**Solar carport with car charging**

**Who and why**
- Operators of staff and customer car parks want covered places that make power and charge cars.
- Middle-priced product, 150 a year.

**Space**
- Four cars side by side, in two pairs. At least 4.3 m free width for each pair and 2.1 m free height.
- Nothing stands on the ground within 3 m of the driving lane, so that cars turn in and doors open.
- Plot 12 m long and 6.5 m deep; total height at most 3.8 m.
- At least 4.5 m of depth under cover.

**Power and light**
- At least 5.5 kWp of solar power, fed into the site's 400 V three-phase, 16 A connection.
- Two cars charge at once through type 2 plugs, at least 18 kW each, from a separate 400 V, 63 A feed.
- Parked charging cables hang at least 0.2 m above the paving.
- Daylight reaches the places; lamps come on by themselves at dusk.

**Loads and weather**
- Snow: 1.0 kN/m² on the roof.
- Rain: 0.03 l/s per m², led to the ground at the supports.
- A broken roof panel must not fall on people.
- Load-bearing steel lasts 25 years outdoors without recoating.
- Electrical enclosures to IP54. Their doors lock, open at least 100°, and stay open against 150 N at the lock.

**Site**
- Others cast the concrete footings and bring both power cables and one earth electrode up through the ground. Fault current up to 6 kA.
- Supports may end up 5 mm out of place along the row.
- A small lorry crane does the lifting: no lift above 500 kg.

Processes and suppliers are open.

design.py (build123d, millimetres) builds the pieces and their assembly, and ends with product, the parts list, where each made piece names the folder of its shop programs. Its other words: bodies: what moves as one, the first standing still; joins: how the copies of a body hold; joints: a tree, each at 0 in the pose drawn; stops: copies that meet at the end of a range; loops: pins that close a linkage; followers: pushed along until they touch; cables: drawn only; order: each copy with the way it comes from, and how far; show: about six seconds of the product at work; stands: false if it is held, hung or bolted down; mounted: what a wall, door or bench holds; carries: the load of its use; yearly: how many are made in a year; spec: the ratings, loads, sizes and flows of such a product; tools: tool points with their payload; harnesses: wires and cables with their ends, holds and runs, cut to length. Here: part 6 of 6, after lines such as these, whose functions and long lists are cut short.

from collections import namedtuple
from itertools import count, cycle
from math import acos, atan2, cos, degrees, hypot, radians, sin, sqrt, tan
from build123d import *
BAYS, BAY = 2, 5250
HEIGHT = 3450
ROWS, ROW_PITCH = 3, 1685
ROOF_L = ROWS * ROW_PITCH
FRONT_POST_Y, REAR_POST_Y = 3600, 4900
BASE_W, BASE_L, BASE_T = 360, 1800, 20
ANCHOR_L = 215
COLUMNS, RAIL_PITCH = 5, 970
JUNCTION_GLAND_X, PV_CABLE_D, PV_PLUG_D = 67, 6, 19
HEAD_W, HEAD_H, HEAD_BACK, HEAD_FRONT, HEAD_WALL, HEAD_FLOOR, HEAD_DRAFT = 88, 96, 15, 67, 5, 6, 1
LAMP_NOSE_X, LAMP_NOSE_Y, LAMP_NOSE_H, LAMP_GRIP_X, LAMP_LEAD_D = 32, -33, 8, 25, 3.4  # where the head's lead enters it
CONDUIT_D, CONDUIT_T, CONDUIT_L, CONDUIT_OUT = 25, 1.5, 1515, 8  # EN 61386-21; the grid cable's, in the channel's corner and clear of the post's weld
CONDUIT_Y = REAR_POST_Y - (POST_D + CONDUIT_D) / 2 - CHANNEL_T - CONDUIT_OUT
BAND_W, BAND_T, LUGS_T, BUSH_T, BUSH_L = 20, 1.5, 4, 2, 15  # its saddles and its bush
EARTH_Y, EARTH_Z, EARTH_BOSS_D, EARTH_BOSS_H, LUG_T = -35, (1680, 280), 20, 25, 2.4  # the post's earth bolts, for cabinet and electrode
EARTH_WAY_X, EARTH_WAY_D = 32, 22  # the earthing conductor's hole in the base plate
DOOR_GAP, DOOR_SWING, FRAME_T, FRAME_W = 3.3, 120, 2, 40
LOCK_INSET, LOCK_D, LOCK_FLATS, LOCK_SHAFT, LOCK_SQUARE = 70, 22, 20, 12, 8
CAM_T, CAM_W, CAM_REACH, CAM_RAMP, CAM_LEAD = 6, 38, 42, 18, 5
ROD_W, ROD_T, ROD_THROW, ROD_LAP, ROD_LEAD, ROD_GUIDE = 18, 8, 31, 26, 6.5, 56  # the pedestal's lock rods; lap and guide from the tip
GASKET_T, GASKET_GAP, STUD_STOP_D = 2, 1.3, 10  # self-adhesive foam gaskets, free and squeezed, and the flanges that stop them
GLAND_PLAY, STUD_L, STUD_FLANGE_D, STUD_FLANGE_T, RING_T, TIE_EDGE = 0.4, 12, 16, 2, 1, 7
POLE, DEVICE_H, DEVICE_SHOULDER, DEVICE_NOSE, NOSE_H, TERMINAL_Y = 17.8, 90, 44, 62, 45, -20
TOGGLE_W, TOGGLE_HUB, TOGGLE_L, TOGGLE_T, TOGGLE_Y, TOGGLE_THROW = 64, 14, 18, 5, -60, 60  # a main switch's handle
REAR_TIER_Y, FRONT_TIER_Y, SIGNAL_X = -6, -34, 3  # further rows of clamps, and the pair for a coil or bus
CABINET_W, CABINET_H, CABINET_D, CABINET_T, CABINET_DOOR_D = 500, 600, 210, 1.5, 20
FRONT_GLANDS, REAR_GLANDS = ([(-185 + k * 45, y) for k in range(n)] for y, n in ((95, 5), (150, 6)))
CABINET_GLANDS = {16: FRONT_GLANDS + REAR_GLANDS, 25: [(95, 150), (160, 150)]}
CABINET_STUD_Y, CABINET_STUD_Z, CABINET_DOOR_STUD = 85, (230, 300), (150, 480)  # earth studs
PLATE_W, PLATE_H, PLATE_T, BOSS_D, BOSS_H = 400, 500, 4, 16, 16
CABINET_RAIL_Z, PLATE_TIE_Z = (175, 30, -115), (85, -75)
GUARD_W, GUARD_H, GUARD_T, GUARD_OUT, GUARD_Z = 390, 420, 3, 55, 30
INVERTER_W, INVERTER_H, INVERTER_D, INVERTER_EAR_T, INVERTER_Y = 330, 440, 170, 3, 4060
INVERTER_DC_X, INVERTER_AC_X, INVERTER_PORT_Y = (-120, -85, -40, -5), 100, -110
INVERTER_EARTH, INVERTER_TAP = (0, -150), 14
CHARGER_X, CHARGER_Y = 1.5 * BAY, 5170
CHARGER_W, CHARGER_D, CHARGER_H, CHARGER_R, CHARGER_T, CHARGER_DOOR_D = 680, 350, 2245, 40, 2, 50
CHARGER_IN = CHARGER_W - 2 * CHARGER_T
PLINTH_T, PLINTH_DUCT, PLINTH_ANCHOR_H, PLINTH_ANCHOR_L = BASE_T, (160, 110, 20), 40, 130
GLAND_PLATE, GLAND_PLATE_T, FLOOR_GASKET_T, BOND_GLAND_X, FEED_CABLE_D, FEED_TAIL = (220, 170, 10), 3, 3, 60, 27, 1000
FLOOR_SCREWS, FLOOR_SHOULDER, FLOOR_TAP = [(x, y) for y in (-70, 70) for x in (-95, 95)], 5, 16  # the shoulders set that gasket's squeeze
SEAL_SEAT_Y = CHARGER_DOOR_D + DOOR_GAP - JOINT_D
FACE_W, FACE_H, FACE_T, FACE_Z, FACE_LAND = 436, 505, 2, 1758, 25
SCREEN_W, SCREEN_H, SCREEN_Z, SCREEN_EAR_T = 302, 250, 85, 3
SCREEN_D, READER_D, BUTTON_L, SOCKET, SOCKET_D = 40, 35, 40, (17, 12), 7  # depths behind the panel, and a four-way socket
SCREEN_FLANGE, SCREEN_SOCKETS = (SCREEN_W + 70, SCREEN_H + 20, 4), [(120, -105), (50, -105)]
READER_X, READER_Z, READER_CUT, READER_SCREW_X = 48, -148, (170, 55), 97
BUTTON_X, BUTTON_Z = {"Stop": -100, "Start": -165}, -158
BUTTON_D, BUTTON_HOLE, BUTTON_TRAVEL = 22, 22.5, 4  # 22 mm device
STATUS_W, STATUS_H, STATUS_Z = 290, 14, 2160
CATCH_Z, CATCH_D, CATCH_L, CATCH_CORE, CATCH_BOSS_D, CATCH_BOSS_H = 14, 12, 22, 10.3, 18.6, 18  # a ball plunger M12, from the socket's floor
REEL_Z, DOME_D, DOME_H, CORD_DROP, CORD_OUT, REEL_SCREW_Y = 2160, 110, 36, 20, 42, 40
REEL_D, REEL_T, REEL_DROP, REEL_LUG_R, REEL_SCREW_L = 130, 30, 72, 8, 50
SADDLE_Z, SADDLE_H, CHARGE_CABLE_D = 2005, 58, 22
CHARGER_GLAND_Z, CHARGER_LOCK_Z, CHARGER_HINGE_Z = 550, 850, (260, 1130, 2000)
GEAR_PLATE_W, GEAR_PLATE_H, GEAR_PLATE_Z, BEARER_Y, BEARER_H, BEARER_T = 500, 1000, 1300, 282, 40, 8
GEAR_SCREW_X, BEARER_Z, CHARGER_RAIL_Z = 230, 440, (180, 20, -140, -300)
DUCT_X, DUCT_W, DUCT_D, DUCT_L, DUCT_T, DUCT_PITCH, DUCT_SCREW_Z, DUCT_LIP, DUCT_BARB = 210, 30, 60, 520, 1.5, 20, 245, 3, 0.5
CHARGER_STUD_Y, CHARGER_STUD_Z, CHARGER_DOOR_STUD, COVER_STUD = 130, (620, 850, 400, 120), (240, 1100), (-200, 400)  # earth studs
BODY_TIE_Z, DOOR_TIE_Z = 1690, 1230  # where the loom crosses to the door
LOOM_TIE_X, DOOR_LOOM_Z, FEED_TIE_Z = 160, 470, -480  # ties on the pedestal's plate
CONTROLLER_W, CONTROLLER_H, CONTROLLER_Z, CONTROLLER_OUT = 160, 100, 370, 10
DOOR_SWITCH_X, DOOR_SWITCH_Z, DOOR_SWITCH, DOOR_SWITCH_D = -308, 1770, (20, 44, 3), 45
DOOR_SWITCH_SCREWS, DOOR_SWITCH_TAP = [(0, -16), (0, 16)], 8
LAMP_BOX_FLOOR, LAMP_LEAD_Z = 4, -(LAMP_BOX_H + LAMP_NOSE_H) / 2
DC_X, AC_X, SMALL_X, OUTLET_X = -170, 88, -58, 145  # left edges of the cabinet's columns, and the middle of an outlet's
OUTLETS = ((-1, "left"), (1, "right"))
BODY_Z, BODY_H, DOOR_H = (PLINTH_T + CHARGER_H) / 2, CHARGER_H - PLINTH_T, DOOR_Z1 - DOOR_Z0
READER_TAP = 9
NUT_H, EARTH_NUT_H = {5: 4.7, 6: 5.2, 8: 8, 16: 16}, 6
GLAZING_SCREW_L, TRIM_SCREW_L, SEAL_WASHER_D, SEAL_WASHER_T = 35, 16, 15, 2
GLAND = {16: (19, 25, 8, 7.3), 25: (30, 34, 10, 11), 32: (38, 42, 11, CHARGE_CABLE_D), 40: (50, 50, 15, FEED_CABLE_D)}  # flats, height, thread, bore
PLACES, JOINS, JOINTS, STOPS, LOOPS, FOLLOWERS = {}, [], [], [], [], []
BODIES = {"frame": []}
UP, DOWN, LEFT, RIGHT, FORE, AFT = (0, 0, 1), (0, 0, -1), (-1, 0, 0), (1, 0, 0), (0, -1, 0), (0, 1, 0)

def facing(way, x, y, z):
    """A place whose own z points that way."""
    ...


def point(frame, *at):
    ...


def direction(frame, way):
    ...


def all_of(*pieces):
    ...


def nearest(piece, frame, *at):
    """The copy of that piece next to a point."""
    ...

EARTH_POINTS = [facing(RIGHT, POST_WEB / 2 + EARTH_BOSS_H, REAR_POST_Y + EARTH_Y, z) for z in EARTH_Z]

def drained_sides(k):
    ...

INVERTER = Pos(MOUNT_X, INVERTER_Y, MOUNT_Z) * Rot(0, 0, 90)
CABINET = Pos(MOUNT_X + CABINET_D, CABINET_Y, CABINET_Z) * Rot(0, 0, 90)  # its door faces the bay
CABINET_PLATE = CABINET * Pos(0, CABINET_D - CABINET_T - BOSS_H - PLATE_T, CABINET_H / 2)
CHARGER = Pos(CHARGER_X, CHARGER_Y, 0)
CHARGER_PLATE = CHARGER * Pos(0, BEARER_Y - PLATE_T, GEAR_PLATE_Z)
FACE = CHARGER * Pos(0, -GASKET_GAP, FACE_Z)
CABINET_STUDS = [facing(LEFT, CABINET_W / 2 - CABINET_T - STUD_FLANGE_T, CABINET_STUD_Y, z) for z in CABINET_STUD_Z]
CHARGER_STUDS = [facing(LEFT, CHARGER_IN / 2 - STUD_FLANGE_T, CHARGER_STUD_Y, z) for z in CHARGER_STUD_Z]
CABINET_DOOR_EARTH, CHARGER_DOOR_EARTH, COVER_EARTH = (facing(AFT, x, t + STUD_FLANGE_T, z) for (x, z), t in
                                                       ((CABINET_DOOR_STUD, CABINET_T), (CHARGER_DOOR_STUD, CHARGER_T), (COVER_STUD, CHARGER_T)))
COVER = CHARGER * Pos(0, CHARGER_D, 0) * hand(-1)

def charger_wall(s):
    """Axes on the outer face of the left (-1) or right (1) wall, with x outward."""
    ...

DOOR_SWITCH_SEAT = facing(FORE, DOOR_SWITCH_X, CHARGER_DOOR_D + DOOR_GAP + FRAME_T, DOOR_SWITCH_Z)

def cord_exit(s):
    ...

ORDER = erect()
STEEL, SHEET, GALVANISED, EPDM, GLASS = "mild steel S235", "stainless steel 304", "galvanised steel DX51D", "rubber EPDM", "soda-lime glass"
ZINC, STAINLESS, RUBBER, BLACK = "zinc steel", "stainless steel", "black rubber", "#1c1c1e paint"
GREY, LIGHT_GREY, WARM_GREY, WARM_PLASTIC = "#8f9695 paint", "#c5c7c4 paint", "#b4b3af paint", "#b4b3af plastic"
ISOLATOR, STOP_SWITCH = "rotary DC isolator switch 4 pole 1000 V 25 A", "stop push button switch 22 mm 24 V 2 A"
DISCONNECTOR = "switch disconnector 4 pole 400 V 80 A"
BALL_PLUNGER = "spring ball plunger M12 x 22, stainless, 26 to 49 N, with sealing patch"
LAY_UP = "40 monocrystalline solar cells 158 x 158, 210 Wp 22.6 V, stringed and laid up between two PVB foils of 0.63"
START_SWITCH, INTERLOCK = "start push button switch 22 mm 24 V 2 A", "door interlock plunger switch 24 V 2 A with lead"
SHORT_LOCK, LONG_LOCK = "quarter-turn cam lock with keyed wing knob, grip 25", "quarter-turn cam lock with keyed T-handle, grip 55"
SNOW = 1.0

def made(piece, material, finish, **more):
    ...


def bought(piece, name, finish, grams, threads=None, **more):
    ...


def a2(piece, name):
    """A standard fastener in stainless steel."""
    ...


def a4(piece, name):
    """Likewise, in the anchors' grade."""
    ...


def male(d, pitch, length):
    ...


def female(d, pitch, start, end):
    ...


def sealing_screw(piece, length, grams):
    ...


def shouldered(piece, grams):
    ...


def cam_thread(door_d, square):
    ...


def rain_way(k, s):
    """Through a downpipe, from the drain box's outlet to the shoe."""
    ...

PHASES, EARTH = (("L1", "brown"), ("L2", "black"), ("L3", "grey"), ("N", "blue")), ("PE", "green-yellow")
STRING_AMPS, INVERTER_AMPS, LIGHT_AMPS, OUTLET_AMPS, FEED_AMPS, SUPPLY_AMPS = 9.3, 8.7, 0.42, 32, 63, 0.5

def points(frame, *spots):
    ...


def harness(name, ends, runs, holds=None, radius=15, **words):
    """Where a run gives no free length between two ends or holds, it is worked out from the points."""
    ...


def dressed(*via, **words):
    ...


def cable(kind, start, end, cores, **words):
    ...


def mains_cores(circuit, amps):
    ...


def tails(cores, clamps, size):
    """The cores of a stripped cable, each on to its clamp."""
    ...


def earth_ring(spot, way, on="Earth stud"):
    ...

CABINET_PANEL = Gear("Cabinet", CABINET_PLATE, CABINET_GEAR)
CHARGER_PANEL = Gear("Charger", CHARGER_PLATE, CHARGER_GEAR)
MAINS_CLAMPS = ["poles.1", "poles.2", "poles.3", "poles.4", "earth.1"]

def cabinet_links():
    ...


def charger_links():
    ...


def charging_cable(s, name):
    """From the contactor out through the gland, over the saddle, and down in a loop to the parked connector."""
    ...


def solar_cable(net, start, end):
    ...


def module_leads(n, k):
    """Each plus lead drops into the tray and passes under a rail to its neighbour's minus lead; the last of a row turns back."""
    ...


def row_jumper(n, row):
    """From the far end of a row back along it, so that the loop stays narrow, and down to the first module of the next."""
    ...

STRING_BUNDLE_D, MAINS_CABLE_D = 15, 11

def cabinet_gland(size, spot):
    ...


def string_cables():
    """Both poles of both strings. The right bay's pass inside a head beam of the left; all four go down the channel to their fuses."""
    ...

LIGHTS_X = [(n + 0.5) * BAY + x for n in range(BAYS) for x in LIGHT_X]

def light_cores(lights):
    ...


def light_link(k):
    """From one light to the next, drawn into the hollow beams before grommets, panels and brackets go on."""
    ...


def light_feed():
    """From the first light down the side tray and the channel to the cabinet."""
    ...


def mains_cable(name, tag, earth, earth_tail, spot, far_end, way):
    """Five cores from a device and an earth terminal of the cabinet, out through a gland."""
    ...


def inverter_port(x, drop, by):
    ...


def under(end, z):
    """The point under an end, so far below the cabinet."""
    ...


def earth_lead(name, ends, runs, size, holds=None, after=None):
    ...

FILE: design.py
def cabinet_cables():
    gear, (to_inverter, to_grid) = CABINET_PANEL, CABINET_GLANDS[25]
    ac, ground = inverter_port(INVERTER_AC_X, 30, "lead"), {"by": "open", "at": [0, CONDUIT_Y, 0], "out": UP}
    down = [point(CABINET, *to_grid, -90), under(ground, -90), *[[0, CONDUIT_Y, z] for z in (CONDUIT_L - BUSH_L, CONDUIT_L / 2)]]
    return [mains_cable("Inverter", "breaker", "inverter_pe", 165, to_inverter, ac, [*points(CABINET, (*to_inverter, -85), (0, 125, -115), (-220, 110, -115)), under(ac, -40)]),
            mains_cable("Grid", "main", "grid_pe", 130, to_grid, ground, down)]


def cabinet_earths():
    gear, wall, to_post, to_inverter = CABINET_PANEL, CABINET_W / 2 - 8, REAR_GLANDS[-2], FRONT_GLANDS[-1]
    post, foot = (earth_ring(spot, DOWN, "Bolt M8") | {"by": "ring M8"} for spot in EARTH_POINTS)
    electrode = {"by": "open", "at": [EARTH_WAY_X, REAR_POST_Y + EARTH_Y, 0], "out": UP}
    inverter = earth_ring(INVERTER * facing(DOWN, *INVERTER_EARTH, -INVERTER_H / 2), AFT, "Screw M6x12")
    return [earth_lead("Frame earthing conductor", {"a": foot, "b": electrode}, [["a", "b"]], "16 mm2", after=foot["on"]),
            earth_lead("Main earth", {"a": gear.clamp("post_pe", -1), "b": post},
                       [["a", 166, "gland", *points(CABINET, (*to_post, -65), (80, 100, -95), (320, 95, -95), (360, 165, -70)), "b"]], "16 mm2", {"gland": cabinet_gland(16, to_post)}),
            earth_lead("Inverter earth", {"a": gear.clamp("bond_pe", -1), "b": inverter},
                       [["a", 192, "gland", *points(CABINET, (*to_inverter, -75), (-70, 60, -70), (-300, 60, -60), (-380, 60, 75)), "b"]], "10 mm2", {"gland": cabinet_gland(16, to_inverter)}),
            earth_lead("Cabinet earth", {"a": gear.clamp("case_pe", -1), "b": earth_ring(CABINET * CABINET_STUDS[0], DOWN)},
                       [dressed("a", *points(CABINET, (SMALL_X + 6, 160, 105), (30, 55, 5)), "pad", *points(CABINET, (wall, 55, 5), (wall, CABINET_STUD_Y, 150)), "b")], "6 mm2",
                       {"pad": {"by": "tape", "on": "Cabinet floor-1", "at": point(CABINET, 130, 55, 4), "along": direction(CABINET, RIGHT)}}),
            earth_lead("Cabinet door earth", {"a": earth_ring(CABINET * CABINET_STUDS[1], UP), "b": earth_ring(CABINET * CABINET_DOOR_EARTH, DOWN)},
                       [["a", 350, *points(CABINET, (wall - 20, 85, 360), (120, 85, 350), (100, 30, 400)), "b"]], "6 mm2 flex", after="Hinge pin-1")]

def inverter_strings():
    """From the arresters down the plate's left edge and out through the front glands."""
    gear, edge, top_z = CABINET_PANEL, -(PLATE_W + STRING_BUNDLE_D) / 2, CABINET_RAIL_Z[0] + DEVICE_H / 2
    ties = {f"tie {k}": {"tie": "Cabinet plate-1", "at": point(CABINET_PLATE, edge, 0, z), "along": DOWN, "after": gear.bench_step} for k, z in enumerate(PLATE_TIE_Z, 1)}
    holds = ties | {"gather": {"at": point(CABINET_PLATE, edge - 5, -10, 165), "along": DOWN}, "fan": {"at": point(CABINET, edge - 10, 150, 125), "along": DOWN}}
    ends, runs, cables = {}, [{"via": ["gather", 82, *ties, 112, "fan"], "cover": "ties"}], []
    for k, ((x, y), port) in enumerate(zip(FRONT_GLANDS, INVERTER_DC_X[::-1])):
        terminal = (f"arrester_{k // 2 + 1}", 1, 2 * (k % 2))
        clamp, plug, entry, pole, level = f"pole {k + 1}", f"plug {k + 1}", f"gland {k + 1}", gear.mouth(*terminal)[0], top_z + 32 + (PV_CABLE_D + 1) * k
        ends |= {clamp: gear.clamp(*terminal),
                 plug: inverter_port(port, 20, "MC4") | {"after": gear.fitted, "fitted_in_place": True, "keyed": "plug and socket by pole, numbered by string"}}
        holds[entry] = cabinet_gland(16, (x, y))
        runs += [[clamp, *points(gear.frame, (pole, TERMINAL_Y, level), (edge - 8, -10, level)), "gather"],
                 ["fan", *points(CABINET, (edge - 10, 145, 60), (x, y, 55)), entry, point(CABINET, x, y, -68 - 5 * k), under(ends[plug], -68 - 5 * k), plug]]
        cables.append(solar_cable(f"guarded PV{k // 2 + 1}{'-+'[k % 2]}", clamp, plug))
    return harness("Inverter strings", ends, runs, holds, 30, after=gear.bench_step, cables=cables)


def lamp_lead(k):
    """From the LED board through grommet and cord grip to the nose under the terminal box, with slack for the tilt."""
    head, box = PLACES["Light head"][k], PLACES["Light terminal box"][k]
    nose = {"on": f"Light terminal box-{k + 1}", "by": "spring", "at": point(box, LAMP_NOSE_X, LAMP_NOSE_Y, LAMP_LEAD_Z), "out": LEFT,
            "row": direction(box, AFT), "pitch": 2.5, "after": f"@spotlight {k + 1}"}
    holds = {"grommet": {"by": f"Light grommet-{k + 1}", "at": point(head, 0, 0, 2 - HEAD_BACK), "along": direction(head, DOWN)},
             "grip": {"by": nose["on"], "at": point(box, LAMP_GRIP_X, LAMP_NOSE_Y, LAMP_LEAD_Z), "along": RIGHT, "after": nose["after"]}}
    runs = [["board", 20, "grommet"], {"via": ["grommet", 48, "grip"], "cover": "sleeve"}, ["grip", "box"]]
    return harness(f"Lamp lead {k + 1}", {"board": {"board": f"LED board-{k + 1}", "ref": "J1"}, "box": nose}, runs, holds,
                   after=f"LED board-{k + 1}", wires=[[net, f"board.{pin}", f"box.{pin}", f"AWG24 silicone {colour}", amps] for pin, (net, colour, amps) in enumerate(light_cores(1), 1)])


def plate_tie(x, z, d, along):
    return {"tie": "Charger plate-1", "at": point(CHARGER_PLATE, x, -d / 2, z), "along": along}


def floor_gland(size):
    """The gland plate's glands are tightened once it is screwed down."""
    piece = f"Gland M{size}"
    return {"by": all_of(piece)[-1], "at": point(PLACES[piece][-1], 0, 0, GLAND[size][1] / 2), "along": DOWN, "after": "Floor screw-1"}


def charger_cables():
    gear, cores, wall = CHARGER_PANEL, mains_cores("feed", FEED_AMPS), CHARGER_IN / 2 - 6
    later, drawn_in = {"after": gear.fitted}, "Anchor M12-1"
    ends = {"poles": gear.clamps("main", -1) | later, "earth": gear.clamp("grid_pe", -1) | later,
            "strip": {"by": "strip", "at": point(CHARGER_PLATE, 0, -FEED_CABLE_D / 2, FEED_TIE_Z + 15), "along": DOWN},
            "far": {"by": "open", "at": point(CHARGER, 0, CHARGER_D / 2, 0), "out": UP}}
    case = gear.clamp("case_pe", -1)
    x, y = case["at"][0] - CHARGER_X, BEARER_Y - PLATE_T - 4
    holds = {"tie": plate_tie(0, FEED_TIE_Z, FEED_CABLE_D, DOWN) | later, "gland": floor_gland(40)}
    electrode = {"by": "open", "at": point(CHARGER, BOND_GLAND_X, CHARGER_D / 2, 0), "out": UP}
    return [harness("Charger feed", ends, [["poles", 122, "strip"], ["earth", 142, "strip"], ["strip", "tie", 775, "gland", "far"]], holds,
                    after=drawn_in, wires=tails(cores, MAINS_CLAMPS, "25 mm2"), cables=[cable("5x25 cable", "strip", "far", cores)]),
            earth_lead("Charger earthing conductor", {"a": earth_ring(CHARGER * CHARGER_STUDS[3], UP) | {"after": "Floor screw-1"}, "b": electrode},
                       [["a", *points(CHARGER, (wall, CHARGER_STUD_Y, 190), (BOND_GLAND_X, CHARGER_D / 2, 150)), "gland", "b"]], "16 mm2", {"gland": floor_gland(16)}, drawn_in),
            earth_lead("Charger earth", {"a": case, "b": earth_ring(CHARGER * CHARGER_STUDS[0], UP)},
                       [dressed("a", "plate", *points(CHARGER, (x, y, 760), (wall, CHARGER_STUD_Y, 780)), "pad", "b")], "16 mm2",
                       {"plate": {"by": "tape", "on": "Charger plate-1", "at": point(CHARGER, x, y, GEAR_PLATE_Z + FEED_TIE_Z), "along": DOWN},
                        "pad": {"by": "tape", "on": "Charger side-2", "at": point(CHARGER, wall + 2, CHARGER_STUD_Y, 720), "along": DOWN}}, gear.fitted),
            earth_lead("Cover earth", {"a": earth_ring(CHARGER * CHARGER_STUDS[2], DOWN), "b": earth_ring(COVER * COVER_EARTH, DOWN)}, [["a", 400, "b"]], "6 mm2 flex", after=gear.fitted),
            earth_lead("Charger door earth", {"a": earth_ring(CHARGER * CHARGER_STUDS[1], UP), "b": earth_ring(CHARGER * CHARGER_DOOR_EARTH, DOWN)},
                       [["a", 410, *points(CHARGER, (wall - 20, 130, 920), (230, 120, 930), (225, 40, 1000)), "b"]], "6 mm2 flex", after=DOORS_HUNG)]


DOORS_HUNG, DOOR_FRAME = all_of("Hinge pin")[-1], nearest("Charger door frame", CHARGER, 0, 0, BODY_Z)
BUS = [("BUS_A", "white", 0.05), ("BUS_B", "green", 0.05)]


def signal_lines(**groups):
    """Each group, a cable's kind and its cores, goes to the end of its name, from the controller's pins in turn. A single core is a plain wire."""
    lines, pins = {"wires": [], "cables": []}, count(1)
    for end, (kind, *cores) in groups.items():
        cores = [[net, str(next(pins)), str(k), colour, amps] for k, (net, colour, amps) in enumerate(cores, 1)]
        if len(cores) > 1:
            lines["cables"].append({"kind": kind, "from": "board", "to": end, "cores": cores})
        else:
            lines["wires"] += [[net, f"board.{pin}", f"{end}.{k}", f"{kind} {colour}", amps] for net, pin, k, colour, amps in cores]
    return lines


def control_loom(s, name):
    """From the controller down a duct to an outlet's meter, coil, pilot, mirror contact and shunt trip; the left one also brings the supply, and the right one the earth."""
    gear, x, duct = CHARGER_PANEL, s * DUCT_X, nearest("Wiring duct", CHARGER_PLATE, s * DUCT_X, 0, 0)
    gaps = {gap: (CHARGER_RAIL_Z[k] + CHARGER_RAIL_Z[k + 1]) / 2 for gap, k in (("top", 0), ("upper", 1), ("lower", 2))}
    branches = {"meter": ("upper", gear.signals(f"{name}_meter"), ["2x0.25 twisted pair", *BUS]),
                "coil": ("lower", gear.signals(f"{name}_contactor"), ["2x0.5 cable", ("COIL_FEED", "brown", 0.2), (f"COIL_{name.upper()}", "white", 0.2)]),
                "pilot": ("lower", gear.clamp(f"{name}_pilot", 1), ["0.75 mm2", (f"CP_{name.upper()}", "orange", 0.02)]),
                "mirror": ("lower", gear.signals(f"{name}_contactor", POLE), ["2x0.5 cable", ("+24V", "brown", 0.01), (f"MIRROR_{name.upper()}", "white", 0.01)]),
                "trip": ("top", gear.signals(f"{name}_trip", end=-1), ["2x0.5 cable", ("+24V", "brown", 0.5), (f"TRIP_{name.upper()}", "white", 0.5)])}
    if s < 0:
        branches["supply"] = ("upper", gear.clamps("supply", -1, (0, 1)), ["2x0.75 cable", ("VIN", "red", 2), ("GND", "black", 2)])
    else:
        branches["earth"] = ("lower", gear.clamp("case_pe", 1), ["1.5 mm2", ("GND>PE", EARTH[1], 0.02)])
    holds = {"tie": plate_tie(s * LOOM_TIE_X, CONTROLLER_Z, 13, (s, 0, 0)), **{gap: {"at": point(gear.frame, x, FRONT_TIER_Y, z + 30), "along": DOWN} for gap, z in gaps.items()}}
    runs = [["board", 75, "tie"], dressed("tie", *points(gear.frame, (x, 0, CONTROLLER_Z), (x, TERMINAL_Y, DUCT_L / 2)), "top"), dressed(*gaps) | {"in": duct}]
    for key, (gap, end, _) in branches.items():
        reach = point(gear.frame.inverse(), *end["at"])[0]
        lane = FRONT_TIER_Y - 6 * (abs(reach) < OUTLET_X - POLE)
        runs.append([gap, *points(gear.frame, (x, FRONT_TIER_Y, gaps[gap]), (reach, lane, gaps[gap])), key])
    ends = {"board": {"board": "Charge controller-1", "ref": "J1" if s < 0 else "J2"}, **{key: end for key, (_, end, _) in branches.items()}}
    return harness(f"{name.title()} control loom", ends, runs, holds, 18, after="Charge controller-1", **signal_lines(**{key: group for key, (_, _, group) in branches.items()}))


def panel_socket(piece, x, y, z):
    return {"on": f"{piece}-1", "by": "pluggable 3.81 4", "at": point(FACE, x, y, z), "out": AFT, "row": RIGHT, "keyed": "alike in their pins"}


DISPLAY_IN, DISPLAY_OUT = (panel_socket("Display", x, GASKET_GAP + SCREEN_D, SCREEN_Z + z) for x, z in SCREEN_SOCKETS)


def power_and_bus(amps):
    return [("+24V", "red", amps), ("GND", "black", amps), *BUS]


def reader_link():
    """Supply and bus loop on through the display."""
    ends = {"display": DISPLAY_OUT, "reader": panel_socket("Card reader", READER_X, READER_D - FACE_T - GASKET_GAP, READER_Z)}
    return harness("Reader link", ends, [["display", 210, "reader"]], after="Card reader-1", cables=[cable("4x0.25 screened cable", "display", "reader", power_and_bus(0.2))])


def door_switch_lead():
    ends = {"board": {"board": "Charge controller-1", "ref": "J5"},
            "switch": {"on": "Door switch-1", "by": "lead", "at": point(CHARGER * DOOR_SWITCH_SEAT, 0, 0, -DOOR_SWITCH_D), "out": AFT}}
    holds = {"tie": plate_tie(-LOOM_TIE_X, DOOR_LOOM_Z, 5, LEFT),
             "wall": {"by": "tape", "on": "Charger side-1", "at": point(CHARGER, (5 - CHARGER_IN) / 2, 215, DOOR_SWITCH_Z), "along": FORE}}
    return harness("Door switch lead", ends, [["board", 130, "tie", 200, "wall", 122, "switch"]], holds, after=CHARGER_PANEL.fitted,
                   cables=[cable("2x0.5 cable", "board", "switch", [("+24V", "brown", 0.4), ("COIL_FEED", "white", 0.4)])])


def door_loom():
    """It crosses to the door beside the hinges, where it twists along their axis."""
    lane, bundle = FACE_W / 2 + 15, 14
    edge = (CHARGER_IN - bundle) / 2 - FRAME_W

    def tape(z, d=5):
        return {"by": "tape", "on": "Charger door-1", "at": point(CHARGER, lane, CHARGER_T + d / 2, z), "along": UP}

    ends = {"board": {"board": "Charge controller-1", "ref": "J3"}, "display": DISPLAY_IN,
            **{name.lower(): {"on": f"{name} switch-1", "by": "screw", "at": point(FACE, x, BUTTON_L - FACE_T, BUTTON_Z), "out": AFT, "row": UP, "pitch": 10} for name, x in BUTTON_X.items()},
            "status": {"on": "Status light-1", "by": "lead", "at": point(CHARGER, STATUS_W / 2 + 10, CHARGER_T + 5, STATUS_Z), "out": RIGHT}}
    tapes = {f"tape {k}": tape(z) for k, z in enumerate((1720, 1900, 2080), 1)}
    holds = {"plate": plate_tie(LOOM_TIE_X, DOOR_LOOM_Z, bundle, RIGHT),
             "wall": {"by": "tape", "on": "Charger side-2", "at": point(CHARGER, (CHARGER_IN - bundle) / 2, CHARGER_D / 2, GEAR_PLATE_Z + DOOR_LOOM_Z), "along": FORE},
             "body": {"tie": "Charger frame-1", "at": point(CHARGER, edge, CHARGER_DOOR_D + DOOR_GAP + FRAME_T, BODY_TIE_Z), "along": DOWN},
             "door": {"tie": DOOR_FRAME, "at": point(CHARGER, edge, SEAL_SEAT_Y - FRAME_T, DOOR_TIE_Z), "along": DOWN},
             "skin": tape(DOOR_TIE_Z + 20, bundle), "fan": tape(1440, bundle),
             "buttons": {"by": "tape", "on": "Control panel-1", "at": point(FACE, 0, 5, BUTTON_Z - 45), "along": LEFT}, **tapes}
    runs = [{"via": ["board", 190, "plate", 225, "wall", 175, "body", 500, point(CHARGER, edge - 35, 70, (BODY_TIE_Z + DOOR_TIE_Z) / 2), "door",
                     *points(CHARGER, (edge, SEAL_SEAT_Y - 5, DOOR_TIE_Z - 60), (lane, 10, DOOR_TIE_Z - 60)), "skin", "fan"], "cover": "spiral"},
            ["fan", *tapes, point(CHARGER, lane, CHARGER_T + 5, STATUS_Z), "status"],
            ["fan", 370, "display"], ["fan", 300, "buttons"], ["buttons", 175, "stop"], ["buttons", 240, "start"]]
    colours = [(f"STATUS_{colour.upper()}", colour, 0.04) for colour in ("red", "green", "blue")]
    return harness("Door loom", ends, runs, holds, 35, after=DOORS_HUNG,
                   **signal_lines(display=["4x0.25 screened flex cable", *power_and_bus(1.05)],
                                  stop=["2x0.5 flex cable", ("+24V", "brown", 0.01), ("STOP", "white", 0.01)],
                                  start=["2x0.5 flex cable", ("+24V", "brown", 0.01), ("START", "white", 0.01)],
                                  status=["4x0.25 flex cable", ("+24V", "black", 0.12), *colours]))


product = {
    "name": "Solar carport with charging pedestal",
    "yearly": 150,
    "pieces": {
        **made("Base plate", STEEL, ZINC),
        **made("Panel front post", STEEL, ZINC),
        **made("Panel rear post", STEEL, ZINC),
        **made("Front post", STEEL, ZINC),
        **made("Rear post", STEEL, ZINC),
        **made("Cap plate", STEEL, ZINC),
        **made("Earth boss", STEEL, ZINC),
        **made("Conduit", STEEL, ZINC),
        **made("Rafter", STEEL, ZINC),
        **made("Front beam", STEEL, ZINC),
        **made("Head beam", STEEL, ZINC),
        **made("Cross beam", STEEL, ZINC),
        **made("Light beam", STEEL, ZINC),
        **made("Eaves beam", STEEL, ZINC),
        **made("Side beam", STEEL, ZINC),
        **made("Nut bar", "stainless steel 316", STAINLESS),
        **made("Glazing rail", STEEL, ZINC),
        **made("Row tray", STEEL, ZINC),
        **made("Side tray", STEEL, ZINC),
        **made("Glass stop", STEEL, ZINC),
        **made("Fascia bracket", STEEL, ZINC),
        **made("Stop pad", EPDM, RUBBER),
        **made("Rail gasket", EPDM, RUBBER),
        **made("Edge gasket", EPDM, RUBBER),
        **made("Head gasket", EPDM, RUBBER),
        **made("Bed strip", EPDM, RUBBER),
        **made("Strip gasket", EPDM, RUBBER),
        **made("Cover strip", "aluminium 6063-T6", "aluminium"),
        **made("Back glass", GLASS, "clear"),  # both panes are heat-strengthened outside the shop
        **made("Front glass", GLASS, "clear"),
        **made("Front fascia", GALVANISED, GREY),
        **made("Rear fascia", SHEET, GREY),
        **made("Left fascia", GALVANISED, GREY),
        **made("Right fascia", GALVANISED, GREY),
        **made("Joint cap", GALVANISED, GREY),
        **made("Front gutter", GALVANISED, GREY),
        **made("Middle gutter", GALVANISED, GREY),
        **made("Front gutter end", GALVANISED, GREY),
        **made("Middle gutter end", GALVANISED, GREY),
        **made("Gutter inlet", GALVANISED, GREY),
        **made("Spigot", GALVANISED, GREY),
        **made("Upper side gutter", GALVANISED, GREY),
        **made("Lower side gutter", GALVANISED, GREY),
        **made("Rear gutter", GALVANISED, GREY),
        **made("Rear gutter end", GALVANISED, GREY),
        **made("Drain box", GALVANISED, GREY),
        **made("Drain box floor", GALVANISED, GREY),
        **made("Drain box front", GALVANISED, GREY),
        **made("Drain outlet", GALVANISED, GREY),
        **made("Outlet flange", GALVANISED, GREY),
        **made("Downpipe", STEEL, GREY),
        **made("Light panel", GALVANISED, GREY),
        **made("Light bracket", "aluminium 5052-H32", BLACK),
        **made("Light head", "aluminium A356", BLACK),
        **made("Light reflector", "PC", "#fff6e6 plastic"),
        **made("Light lens", "acrylic", "clear"),
        **made("LED board", "FR4", "white paint"),
        **made("Mounting panel", SHEET, GREY),
        **made("Mounting bar", "stainless steel 304", GREY),
        **made("Panel bracket", STEEL, ZINC),
        **made("Cable channel", GALVANISED, ZINC),
        **made("Cable cover", GALVANISED, ZINC),
        **made("Cover post", "stainless steel 304", GREY),
        **made("Hinge leaf", "stainless steel 304", GREY),
        **made("Hinge pin", "stainless steel 304", STAINLESS, set=True),
        **made("Lock cam", STEEL, ZINC),
        **made("Rod crank", STEEL, ZINC),
        **made("Upper rod", STEEL, ZINC),
        **made("Lower rod", STEEL, ZINC),
        **made("Rod guide", "stainless steel 304", WARM_GREY),
        **made("Rod keeper", "stainless steel 304", WARM_GREY),
        **made("Door stay", STEEL, ZINC),
        **made("Stay collar", "stainless steel 303", STAINLESS),
        **made("Charger stay", STEEL, ZINC),
        **made("Charger stay collar", "stainless steel 303", STAINLESS),
        **made("Cabinet stay bar", "stainless steel 304", LIGHT_GREY),
        **made("Cabinet stay block", "stainless steel 304", LIGHT_GREY),
        **made("Charger stay bar", "stainless steel 304", WARM_GREY),
        **made("Charger stay block", "stainless steel 304", WARM_GREY),
        **made("Cabinet shell", SHEET, LIGHT_GREY),
        **made("Cabinet top", SHEET, LIGHT_GREY),
        **made("Cabinet floor", SHEET, LIGHT_GREY),
        **made("Cabinet frame", SHEET, LIGHT_GREY),
        **made("Cabinet door", SHEET, LIGHT_GREY),
        **made("Cabinet seal", "foam", RUBBER),
        **made("Warning sign", "aluminium 5052-H32", "#e3b505 paint"),
        **made("Plate boss", "stainless steel 304", LIGHT_GREY),
        **made("Cabinet plate", STEEL, ZINC),
        **made("Touch guard", "PET", "clear"),
        **made("Charger base", "stainless steel 304", WARM_GREY),
        **made("Gland plate", STEEL, ZINC),
        **made("Charger side", SHEET, WARM_GREY),
        **made("Charger frame", SHEET, WARM_GREY),
        **made("Rain channel", SHEET, WARM_GREY),
        **made("Charger top", SHEET, WARM_GREY),
        **made("Charger cover", SHEET, WARM_GREY),
        **made("Charger door", SHEET, WARM_GREY),
        **made("Door cap", SHEET, WARM_GREY),
        **made("Charger door frame", SHEET, WARM_GREY),
        **made("Cover boss", "stainless steel 304", WARM_GREY),
        **made("Cover hook", "stainless steel 304", WARM_GREY),
        **made("Cover handle", "stainless steel 304", WARM_GREY),
        **made("Hood lug", "stainless steel 304", WARM_GREY),
        **made("Lifting lug", "stainless steel 304", WARM_GREY),
        **made("Plate bearer", "stainless steel 304", WARM_GREY),
        **made("Charger hood", "ASA", WARM_PLASTIC),
        **made("Charger plate", STEEL, ZINC),
        **made("Charger guard", "PET", "clear"),
        **made("Charge controller", "FR4", "green paint"),
        **made("Control panel", "stainless steel 304", STAINLESS),
        **made("Name plate", "stainless steel 304", STAINLESS),
        **made("Panel gasket", "foam", RUBBER),
        **made("Display gasket", "foam", RUBBER),
        **made("Reader gasket", "foam", RUBBER),
        **made("Reel gasket", "foam", RUBBER),
        **made("Floor gasket", "foam", RUBBER),
        **made("Holster gasket", "foam", RUBBER),
        **made("Holster", "ASA", "#8f909c plastic"),
        **made("Cord outlet", "PA6 cast", WARM_PLASTIC),
        **made("Reel pot", "aluminium 3003-H14", "aluminium"),
        **bought("Cell matrix", LAY_UP, "#1b1e2b plastic", 520),
        **bought("Interlayer", LAY_UP, "clear", 2020),
        **bought("Junction box", "PV junction box 1000 V 15 A with bypass diodes and two 4 mm2 plug leads", "black plastic", 180),
        **bought("Beam grommet", "rubber grommet 40 x 32 for a wall of 4", RUBBER, 5, material=EPDM),
        **bought("Lamp grommet", "sealing grommet 24 for two cables of 7 and a wall of 4", RUBBER, 4, material=EPDM),
        **bought("End grommet", "sealing grommet 24 for one cable of 7 and a wall of 4", RUBBER, 4, material=EPDM),
        **bought("Pipe clip", "one-lug pipe clip DIN 1596 for 60 mm pipe", ZINC, 55, material=STEEL),
        **bought("Conduit saddle", "galvanised stand-off P-clip for 25 mm conduit", ZINC, 35, material=STEEL),
        **bought("Conduit bush", "push-on rubber end bush for 25 mm conduit", RUBBER, 4, material=EPDM),
        **bought("Light terminal box", "open-backed terminal box 24 V, 82 x 40 x 42", "black plastic", 60),
        **bought("Light grommet", "rubber grommet 8 x 3", RUBBER, 1, material=EPDM),
        **bought("Inverter", "three-phase PV inverter 6 kW 400 V, two trackers, IP65", "#e6e6e2 plastic", 17000,
                 [female(6, 1, [*INVERTER_EARTH, -INVERTER_H / 2], [*INVERTER_EARTH, INVERTER_TAP - INVERTER_H / 2])]),
        **bought("DIN rail", "DIN rail TS 35 x 7.5, slotted, 375 long", ZINC, 120, material=GALVANISED),
        **bought("String fuse", "fuse holder 10x38 with gPV fuse 15 A 1000 V DC", "#e6e6e2 plastic", 65),
        **bought("DC isolator", ISOLATOR, "#e6e6e2 plastic", 280),
        **bought("Isolator handle", ISOLATOR, "#c0281e plastic", 15),
        **bought("DC arrester", "PV surge arrester type 2, 600 V DC 20 kA, with through terminals", "#e6e6e2 plastic", 330),
        **bought("Main switch", DISCONNECTOR, "#e6e6e2 plastic", 325),
        **bought("Main toggle", DISCONNECTOR, "#c0281e plastic", 15),
        **bought("Residual current device", "residual current circuit breaker type B 4 pole 400 V 40 A 30 mA", "#e6e6e2 plastic", 450),
        **bought("Inverter breaker", "circuit breaker B16 3 pole and neutral 400 V 6 kA", "#e6e6e2 plastic", 470),
        **bought("AC arrester", "surge arrester type 2, 4 pole 400 V 20 kA, with through terminals", "#e6e6e2 plastic", 400),
        **bought("Control breaker", "circuit breaker B6 1 pole and neutral 230 V 6 kA", "#e6e6e2 plastic", 230),
        **bought("Dusk switch", "astronomical dusk time switch 230 V 16 A", "#e6e6e2 plastic", 170),
        **bought("Power supply", "DIN rail power supply 230 V to 24 V 92 W", "#e6e6e2 plastic", 270),
        **bought("Outlet breaker", "circuit breaker C40 3 pole and neutral 400 V 6 kA", "#e6e6e2 plastic", 480),
        **bought("Energy meter", "three-phase energy meter 400 V 63 A, RS-485", "#e6e6e2 plastic", 330),
        **bought("Contactor", "installation contactor 4 pole 400 V 40 A with mirror contact, coil 24 V DC", "#e6e6e2 plastic", 390),
        **bought("Shunt trip", "shunt trip release 24 V DC 12 W with cut-off contact, right-hand mounting", "#e6e6e2 plastic", 110),
        **bought("Distribution block", "distribution terminal block 4 pole 400 V 100 A, six clamps a pole", "#9a9c9e plastic", 260),
        **bought("Wiring duct", "slotted wiring duct 30 x 60, 520 long", "#8a8d8f plastic", 190, material="PVC"),
        **bought("Duct cover", "wiring duct cover 30, 520 long", "#8a8d8f plastic", 45, material="PVC"),
        **bought("Terminal", "feed-through terminal block 16 mm2 76 A", "#9a9c9e plastic", 30),
        **bought("Earth terminal", "earth terminal block 25 mm2", "#8cb43c plastic", 50),
        **bought("Cabinet lock", SHORT_LOCK, "chrome", 35, [male(LOCK_D, 1.5, 16)]),
        **bought("Cabinet lock knob", SHORT_LOCK, "black plastic", 45, [cam_thread(CABINET_DOOR_D, CAM_T)]),
        **bought("Charger lock", LONG_LOCK, "chrome", 35, [male(LOCK_D, 1.5, 16)]),
        **bought("Charger lock knob", LONG_LOCK, "black plastic", 110, [cam_thread(CHARGER_DOOR_D, CAM_T + ROD_T)]),
        **bought("Display", "outdoor display 15 inch 24 V 20 W, RS-485", "#5570f5 plastic", 2800),
        **bought("Card reader", "payment terminal with key pad 24 V 5 W", "black plastic", 650, [female(4, 0.7, [s * READER_SCREW_X, 0, 0], [s * READER_SCREW_X, -READER_TAP, 0]) for s in (-1, 1)]),
        **bought("Stop switch", STOP_SWITCH, STAINLESS, 40, [male(BUTTON_D, 1.5, BUTTON_L)]),
        **bought("Stop button", STOP_SWITCH, "#c0505a plastic", 5),
        **bought("Start switch", START_SWITCH, STAINLESS, 40, [male(BUTTON_D, 1.5, BUTTON_L)]),
        **bought("Start button", START_SWITCH, "#5f9a68 plastic", 5),
        **bought("Door switch", INTERLOCK, "black plastic", 55, [female(3, 0.5, [x, y, 0], [x, y, -DOOR_SWITCH_TAP]) for x, y in DOOR_SWITCH_SCREWS]),
        **bought("Door plunger", INTERLOCK, STAINLESS, 7),
        **bought("Status light", "LED status light bar 24 V 3 W", "#4a4a4c plastic", 90),
        **bought("Connector", "type 2 charging connector 400 V 32 A", "black plastic", 480),
        **bought("Holster catch", BALL_PLUNGER, STAINLESS, 11, [male(CATCH_D, 1.75, CATCH_L)], material="stainless steel 303"),
        **bought("Catch ball", BALL_PLUNGER, STAINLESS, 2, material="stainless steel 420"),
        **bought("Cord eyelet", "flanged trumpet eyelet of polished black alumina, bore 6", "black plastic", 14),
        **bought("Cord reel", "spring balancer reel 45 N with ratchet, 1 m of braided UHMW-PE cord", "black plastic", 900),
        **bought("Cable saddle", "cable suspension saddle for 22 mm cable", "black plastic", 70),
        **bought("Charger seal", "self-adhesive sealing strip 20 x 15 of soft EPDM foam, 5.6 m, butted below", RUBBER, 200, material="foam"),
        **bought("Stay shim", "shim washer DIN 988 12 x 18 x 1, A2", STAINLESS, 1, material="stainless steel 304"),
        **bought("Friction washer", "self-adhesive nylon friction washer 5.3 x 15 x 3", "black plastic", 1, material="PA6"),
        **bought("Sealing washer", "bonded sealing washer M8, stainless with EPDM seal", STAINLESS, 2, material="stainless steel 304"),
        **bought("Weld stud M6", "weld stud M6 x 12 with large flange", STAINLESS, 3, [male(6, 1, STUD_L - GASKET_GAP)], material="stainless steel 304"),
        **bought("Earth stud", "earthing weld stud M6 x 12 with contact flange", STAINLESS, 6, [male(6, 1, -STUD_L)], material="stainless steel 304"),
        **bought("Earth nut", "serrated hexagon flange nut DIN 6923 M6", ZINC, 3, [female(6, 1, [0, 0, 0], [0, 0, EARTH_NUT_H])], material=STEEL),
        **bought("Guard pillar", "hexagon spacer M4 x 55, male and female", ZINC, 16, [male(4, 0.7, 8), female(4, 0.7, [0, 0, GUARD_OUT], [0, 0, GUARD_OUT - 8])]),
        **bought("Board pillar", "hexagon spacer M3 x 10, male and female", ZINC, 2, [male(3, 0.5, 6), female(3, 0.5, [0, 0, CONTROLLER_OUT], [0, 0, CONTROLLER_OUT - 6])]),
        **bought("Gland M16", "polyamide cable gland M16 x 1.5, IP68", "black plastic", 8, [male(16, 1.5, GLAND[16][2])]),
        **bought("Gland M25", "polyamide cable gland M25 x 1.5, IP68", "black plastic", 22, [male(25, 1.5, GLAND[25][2])]),
        **bought("Gland M32", "polyamide cable gland M32 x 1.5, IP68", "black plastic", 35, [male(32, 1.5, GLAND[32][2])]),
        **bought("Gland M40", "polyamide cable gland M40 x 1.5, IP68", "black plastic", 70, [male(40, 1.5, GLAND[40][2])]),
        **bought("Breather", "pressure compensation element M16 x 1.5 with membrane, IP68", "#9a9c9e plastic", 5, [male(16, 1.5, GLAND[16][2])]),
        **bought("Lock nut M16", "lock nut M16 x 1.5", ZINC, 8, [female(16, 1.5, [0, 0, 0], [0, 0, 5])]),
        **bought("Lock nut M22", "lock nut M22 x 1.5", ZINC, 10, [female(22, 1.5, [0, 0, 0], [0, 0, 5])]),
        **bought("Lock nut M25", "lock nut M25 x 1.5", ZINC, 15, [female(25, 1.5, [0, 0, 0], [0, 0, 5])]),
        **bought("Lock nut M32", "lock nut M32 x 1.5", ZINC, 25, [female(32, 1.5, [0, 0, 0], [0, 0, 5])]),
        **bought("Lock nut M40", "lock nut M40 x 1.5", ZINC, 35, [female(40, 1.5, [0, 0, 0], [0, 0, 5])]),
        **bought("Anchor M20", f"wedge anchor M20 x {ANCHOR_L} for cracked concrete, A4, with nut and washer", STAINLESS, 210, material="stainless steel 316"),  # grams above the footing
        **bought("Anchor M12", f"wedge anchor M12 x {PLINTH_ANCHOR_L} for cracked concrete, A4, with nut and washer", STAINLESS, 55, material="stainless steel 316"),  # likewise
        **a4("Bolt M16", "ISO4017 M16x50"),
        **a4("Bolt M8", "ISO4017 M8x25"),
        **a4("Bolt M8x12", "ISO4017 M8x12"),
        **bought("Flange nut M16", "hexagon flange nut DIN 6923 M16, A4", STAINLESS, 50, [female(16, 2, [0, 0, 0], [0, 0, NUT_H[16]])], material="stainless steel 316"),
        **bought("Flange nut M8", "hexagon flange nut DIN 6923 M8, A4", STAINLESS, 7, [female(8, 1.25, [0, 0, 0], [0, 0, NUT_H[8]])], material="stainless steel 316"),
        **a2("Nut M5", "ISO4032 M5"),
        "Nut M6": {"bought": "ISO4032 M6"},
        **a4("Washer M8", "ISO7089 M8"),
        **sealing_screw("Glazing screw", GLAZING_SCREW_L, 7),
        **sealing_screw("Trim screw", TRIM_SCREW_L, 4),
        **sealing_screw("Reel screw", REEL_SCREW_L, 9),
        **shouldered("Stay screw", 10),
        **shouldered("Catch screw", 10),
        **shouldered("Charger stay screw", 35),
        **shouldered("Charger catch screw", 40),
        **shouldered("Rod screw", 10),
        **shouldered("Floor screw", 10),
        **bought("Cam screw", "flanged button head screw M5 x 12, A2, with locking patch", STAINLESS, 3, [male(5, 0.8, 12)], material="stainless steel 304"),
        **bought("Holster screw", "flanged button head screw M5 x 12, A2, self-sealing", STAINLESS, 3, [male(5, 0.8, 12)], material="stainless steel 304"),
        **a2("Screw M6x12", "ISO7380 M6x12"),
        **a2("Screw M5x12", "ISO7380 M5x12"),
        **a2("Pivot screw", "ISO7380 M5x14"),
        "Screw M4x8": {"bought": "ISO7045 M4x8"},
        "Screw M3x6": {"bought": "ISO7045 M3x6"},
        **a2("Sheet screw", "TAPPING 4.8x13"),
    },
    "bodies": BODIES,
    "joins": JOINS,
    "joints": JOINTS,
    "stops": STOPS,
    "loops": LOOPS,
    "followers": [{"joint": "door switch", "between": ["Door plunger-1", DOOR_FRAME], "toward": 1}, *FOLLOWERS],
    "cables": [{"d": 4, "finish": "black plastic", "through": [["frame", cord_exit(s), DOWN], [f"{name} saddle", point(CHARGER * charger_wall(s), CORD_OUT, 0, SADDLE_Z + SADDLE_H), DOWN]]}
               for s, name in OUTLETS],
    "harnesses": [*[lead for n in range(BAYS) for k in range(ROWS * COLUMNS) for lead in module_leads(n, k)],
                  *[row_jumper(n, row) for n in range(BAYS) for row in range(ROWS - 1)], string_cables(),
                  light_feed(), *[light_link(k) for k in range(len(LIGHTS_X) - 1)], *[lamp_lead(k) for k in range(len(LIGHTS_X))],
                  *cabinet_links(), *cabinet_cables(), *cabinet_earths(), inverter_strings(),
                  *charger_links(), *charger_cables(), door_loom(), reader_link(), door_switch_lead(),
                  *[loom(s, name) for loom in (control_loom, charging_cable) for s, name in OUTLETS]],
    "order": ORDER,

    "show": [{"move": {f"tilt {n + 1}": -40 for n in range(len(LIGHTS_X))} | {"cabinet lock": 90, "charger lock": 90}, "seconds": 0.7},
             {"move": {"cabinet door": 110, "charger door": 80}, "seconds": 1.3},
             {"move": {"cabinet isolator": 90, "cabinet main": TOGGLE_THROW, "charger main": TOGGLE_THROW, "stop button": BUTTON_TRAVEL}, "seconds": 0.4},
             {"move": {"cabinet isolator": 0, "cabinet main": 0, "charger main": 0, "stop button": 0}, "seconds": 0.4},
             {"move": {"cabinet door": 0, "charger door": 0}, "seconds": 1.3},
             {"move": {f"tilt {n + 1}": 0 for n in range(len(LIGHTS_X))} | {"cabinet lock": 0, "charger lock": 0, "start button": BUTTON_TRAVEL}, "seconds": 0.5},
             {"move": {"left connector": 120, "left cord": 400, "right connector": 120, "right cord": 400, "start button": 0}, "seconds": 1},
             {"light": True, "seconds": 1}],
    "stands": False,
    "mounted": all_of("Base plate", "Anchor M20", "Charger base", "Anchor M12"),
    # Under snow the middle rafter takes 8.6 kN/m: 56 kN m and 87 MPa over its front post, which is pressed with 80 kN while the rear one is pulled with 36.
    "carries": [{"on": all_of("Front glass"), "newtons": round(SNOW * BAYS * BAY * ROOF_L / 1000)}],
    "spec": {
        "size": [BAYS * BAY + BASE_W, None, HEIGHT],
        "grams": 4823000,
        "volts": 400, "amps": 63, "hz": 50, "ka": 6, "bil_kv": 4, "watts_lost": 265, "cooling": "AN", "ip": "IP54",
        "swap": {"pull": RIGHT, "grip": "DC arrester-1", "release": "latch", "live": False, "tools": True},
        "flows": [rain_way(k, s) for k in range(BAYS + 1) for s in drained_sides(k)],
        "mates": [["DIN rail-1", "DIN rail"], ["Main switch-1", "DIN foot"], ["Connector-1", "type 2 female"],
                  *[["Cabinet floor-1", f"gland hole M{size}", point(CABINET, *spots[0], 0), DOWN] for size, spots in CABINET_GLANDS.items()],
                  ["Charger side-1", "gland hole M32", point(CHARGER * charger_wall(-1), 0, 0, CHARGER_GLAND_Z), LEFT],
                  ["Gland plate-1", "gland hole M40", point(CHARGER, 0, CHARGER_D / 2, PLINTH_T + FLOOR_SHOULDER), UP],
                  *[[copy, f"22 mm {kind}", point(FACE, BUTTON_X["Stop"], -FACE_T, BUTTON_Z), FORE] for copy, kind in (("Control panel-1", "hole"), ("Stop switch-1", "device"))]],
    },
}
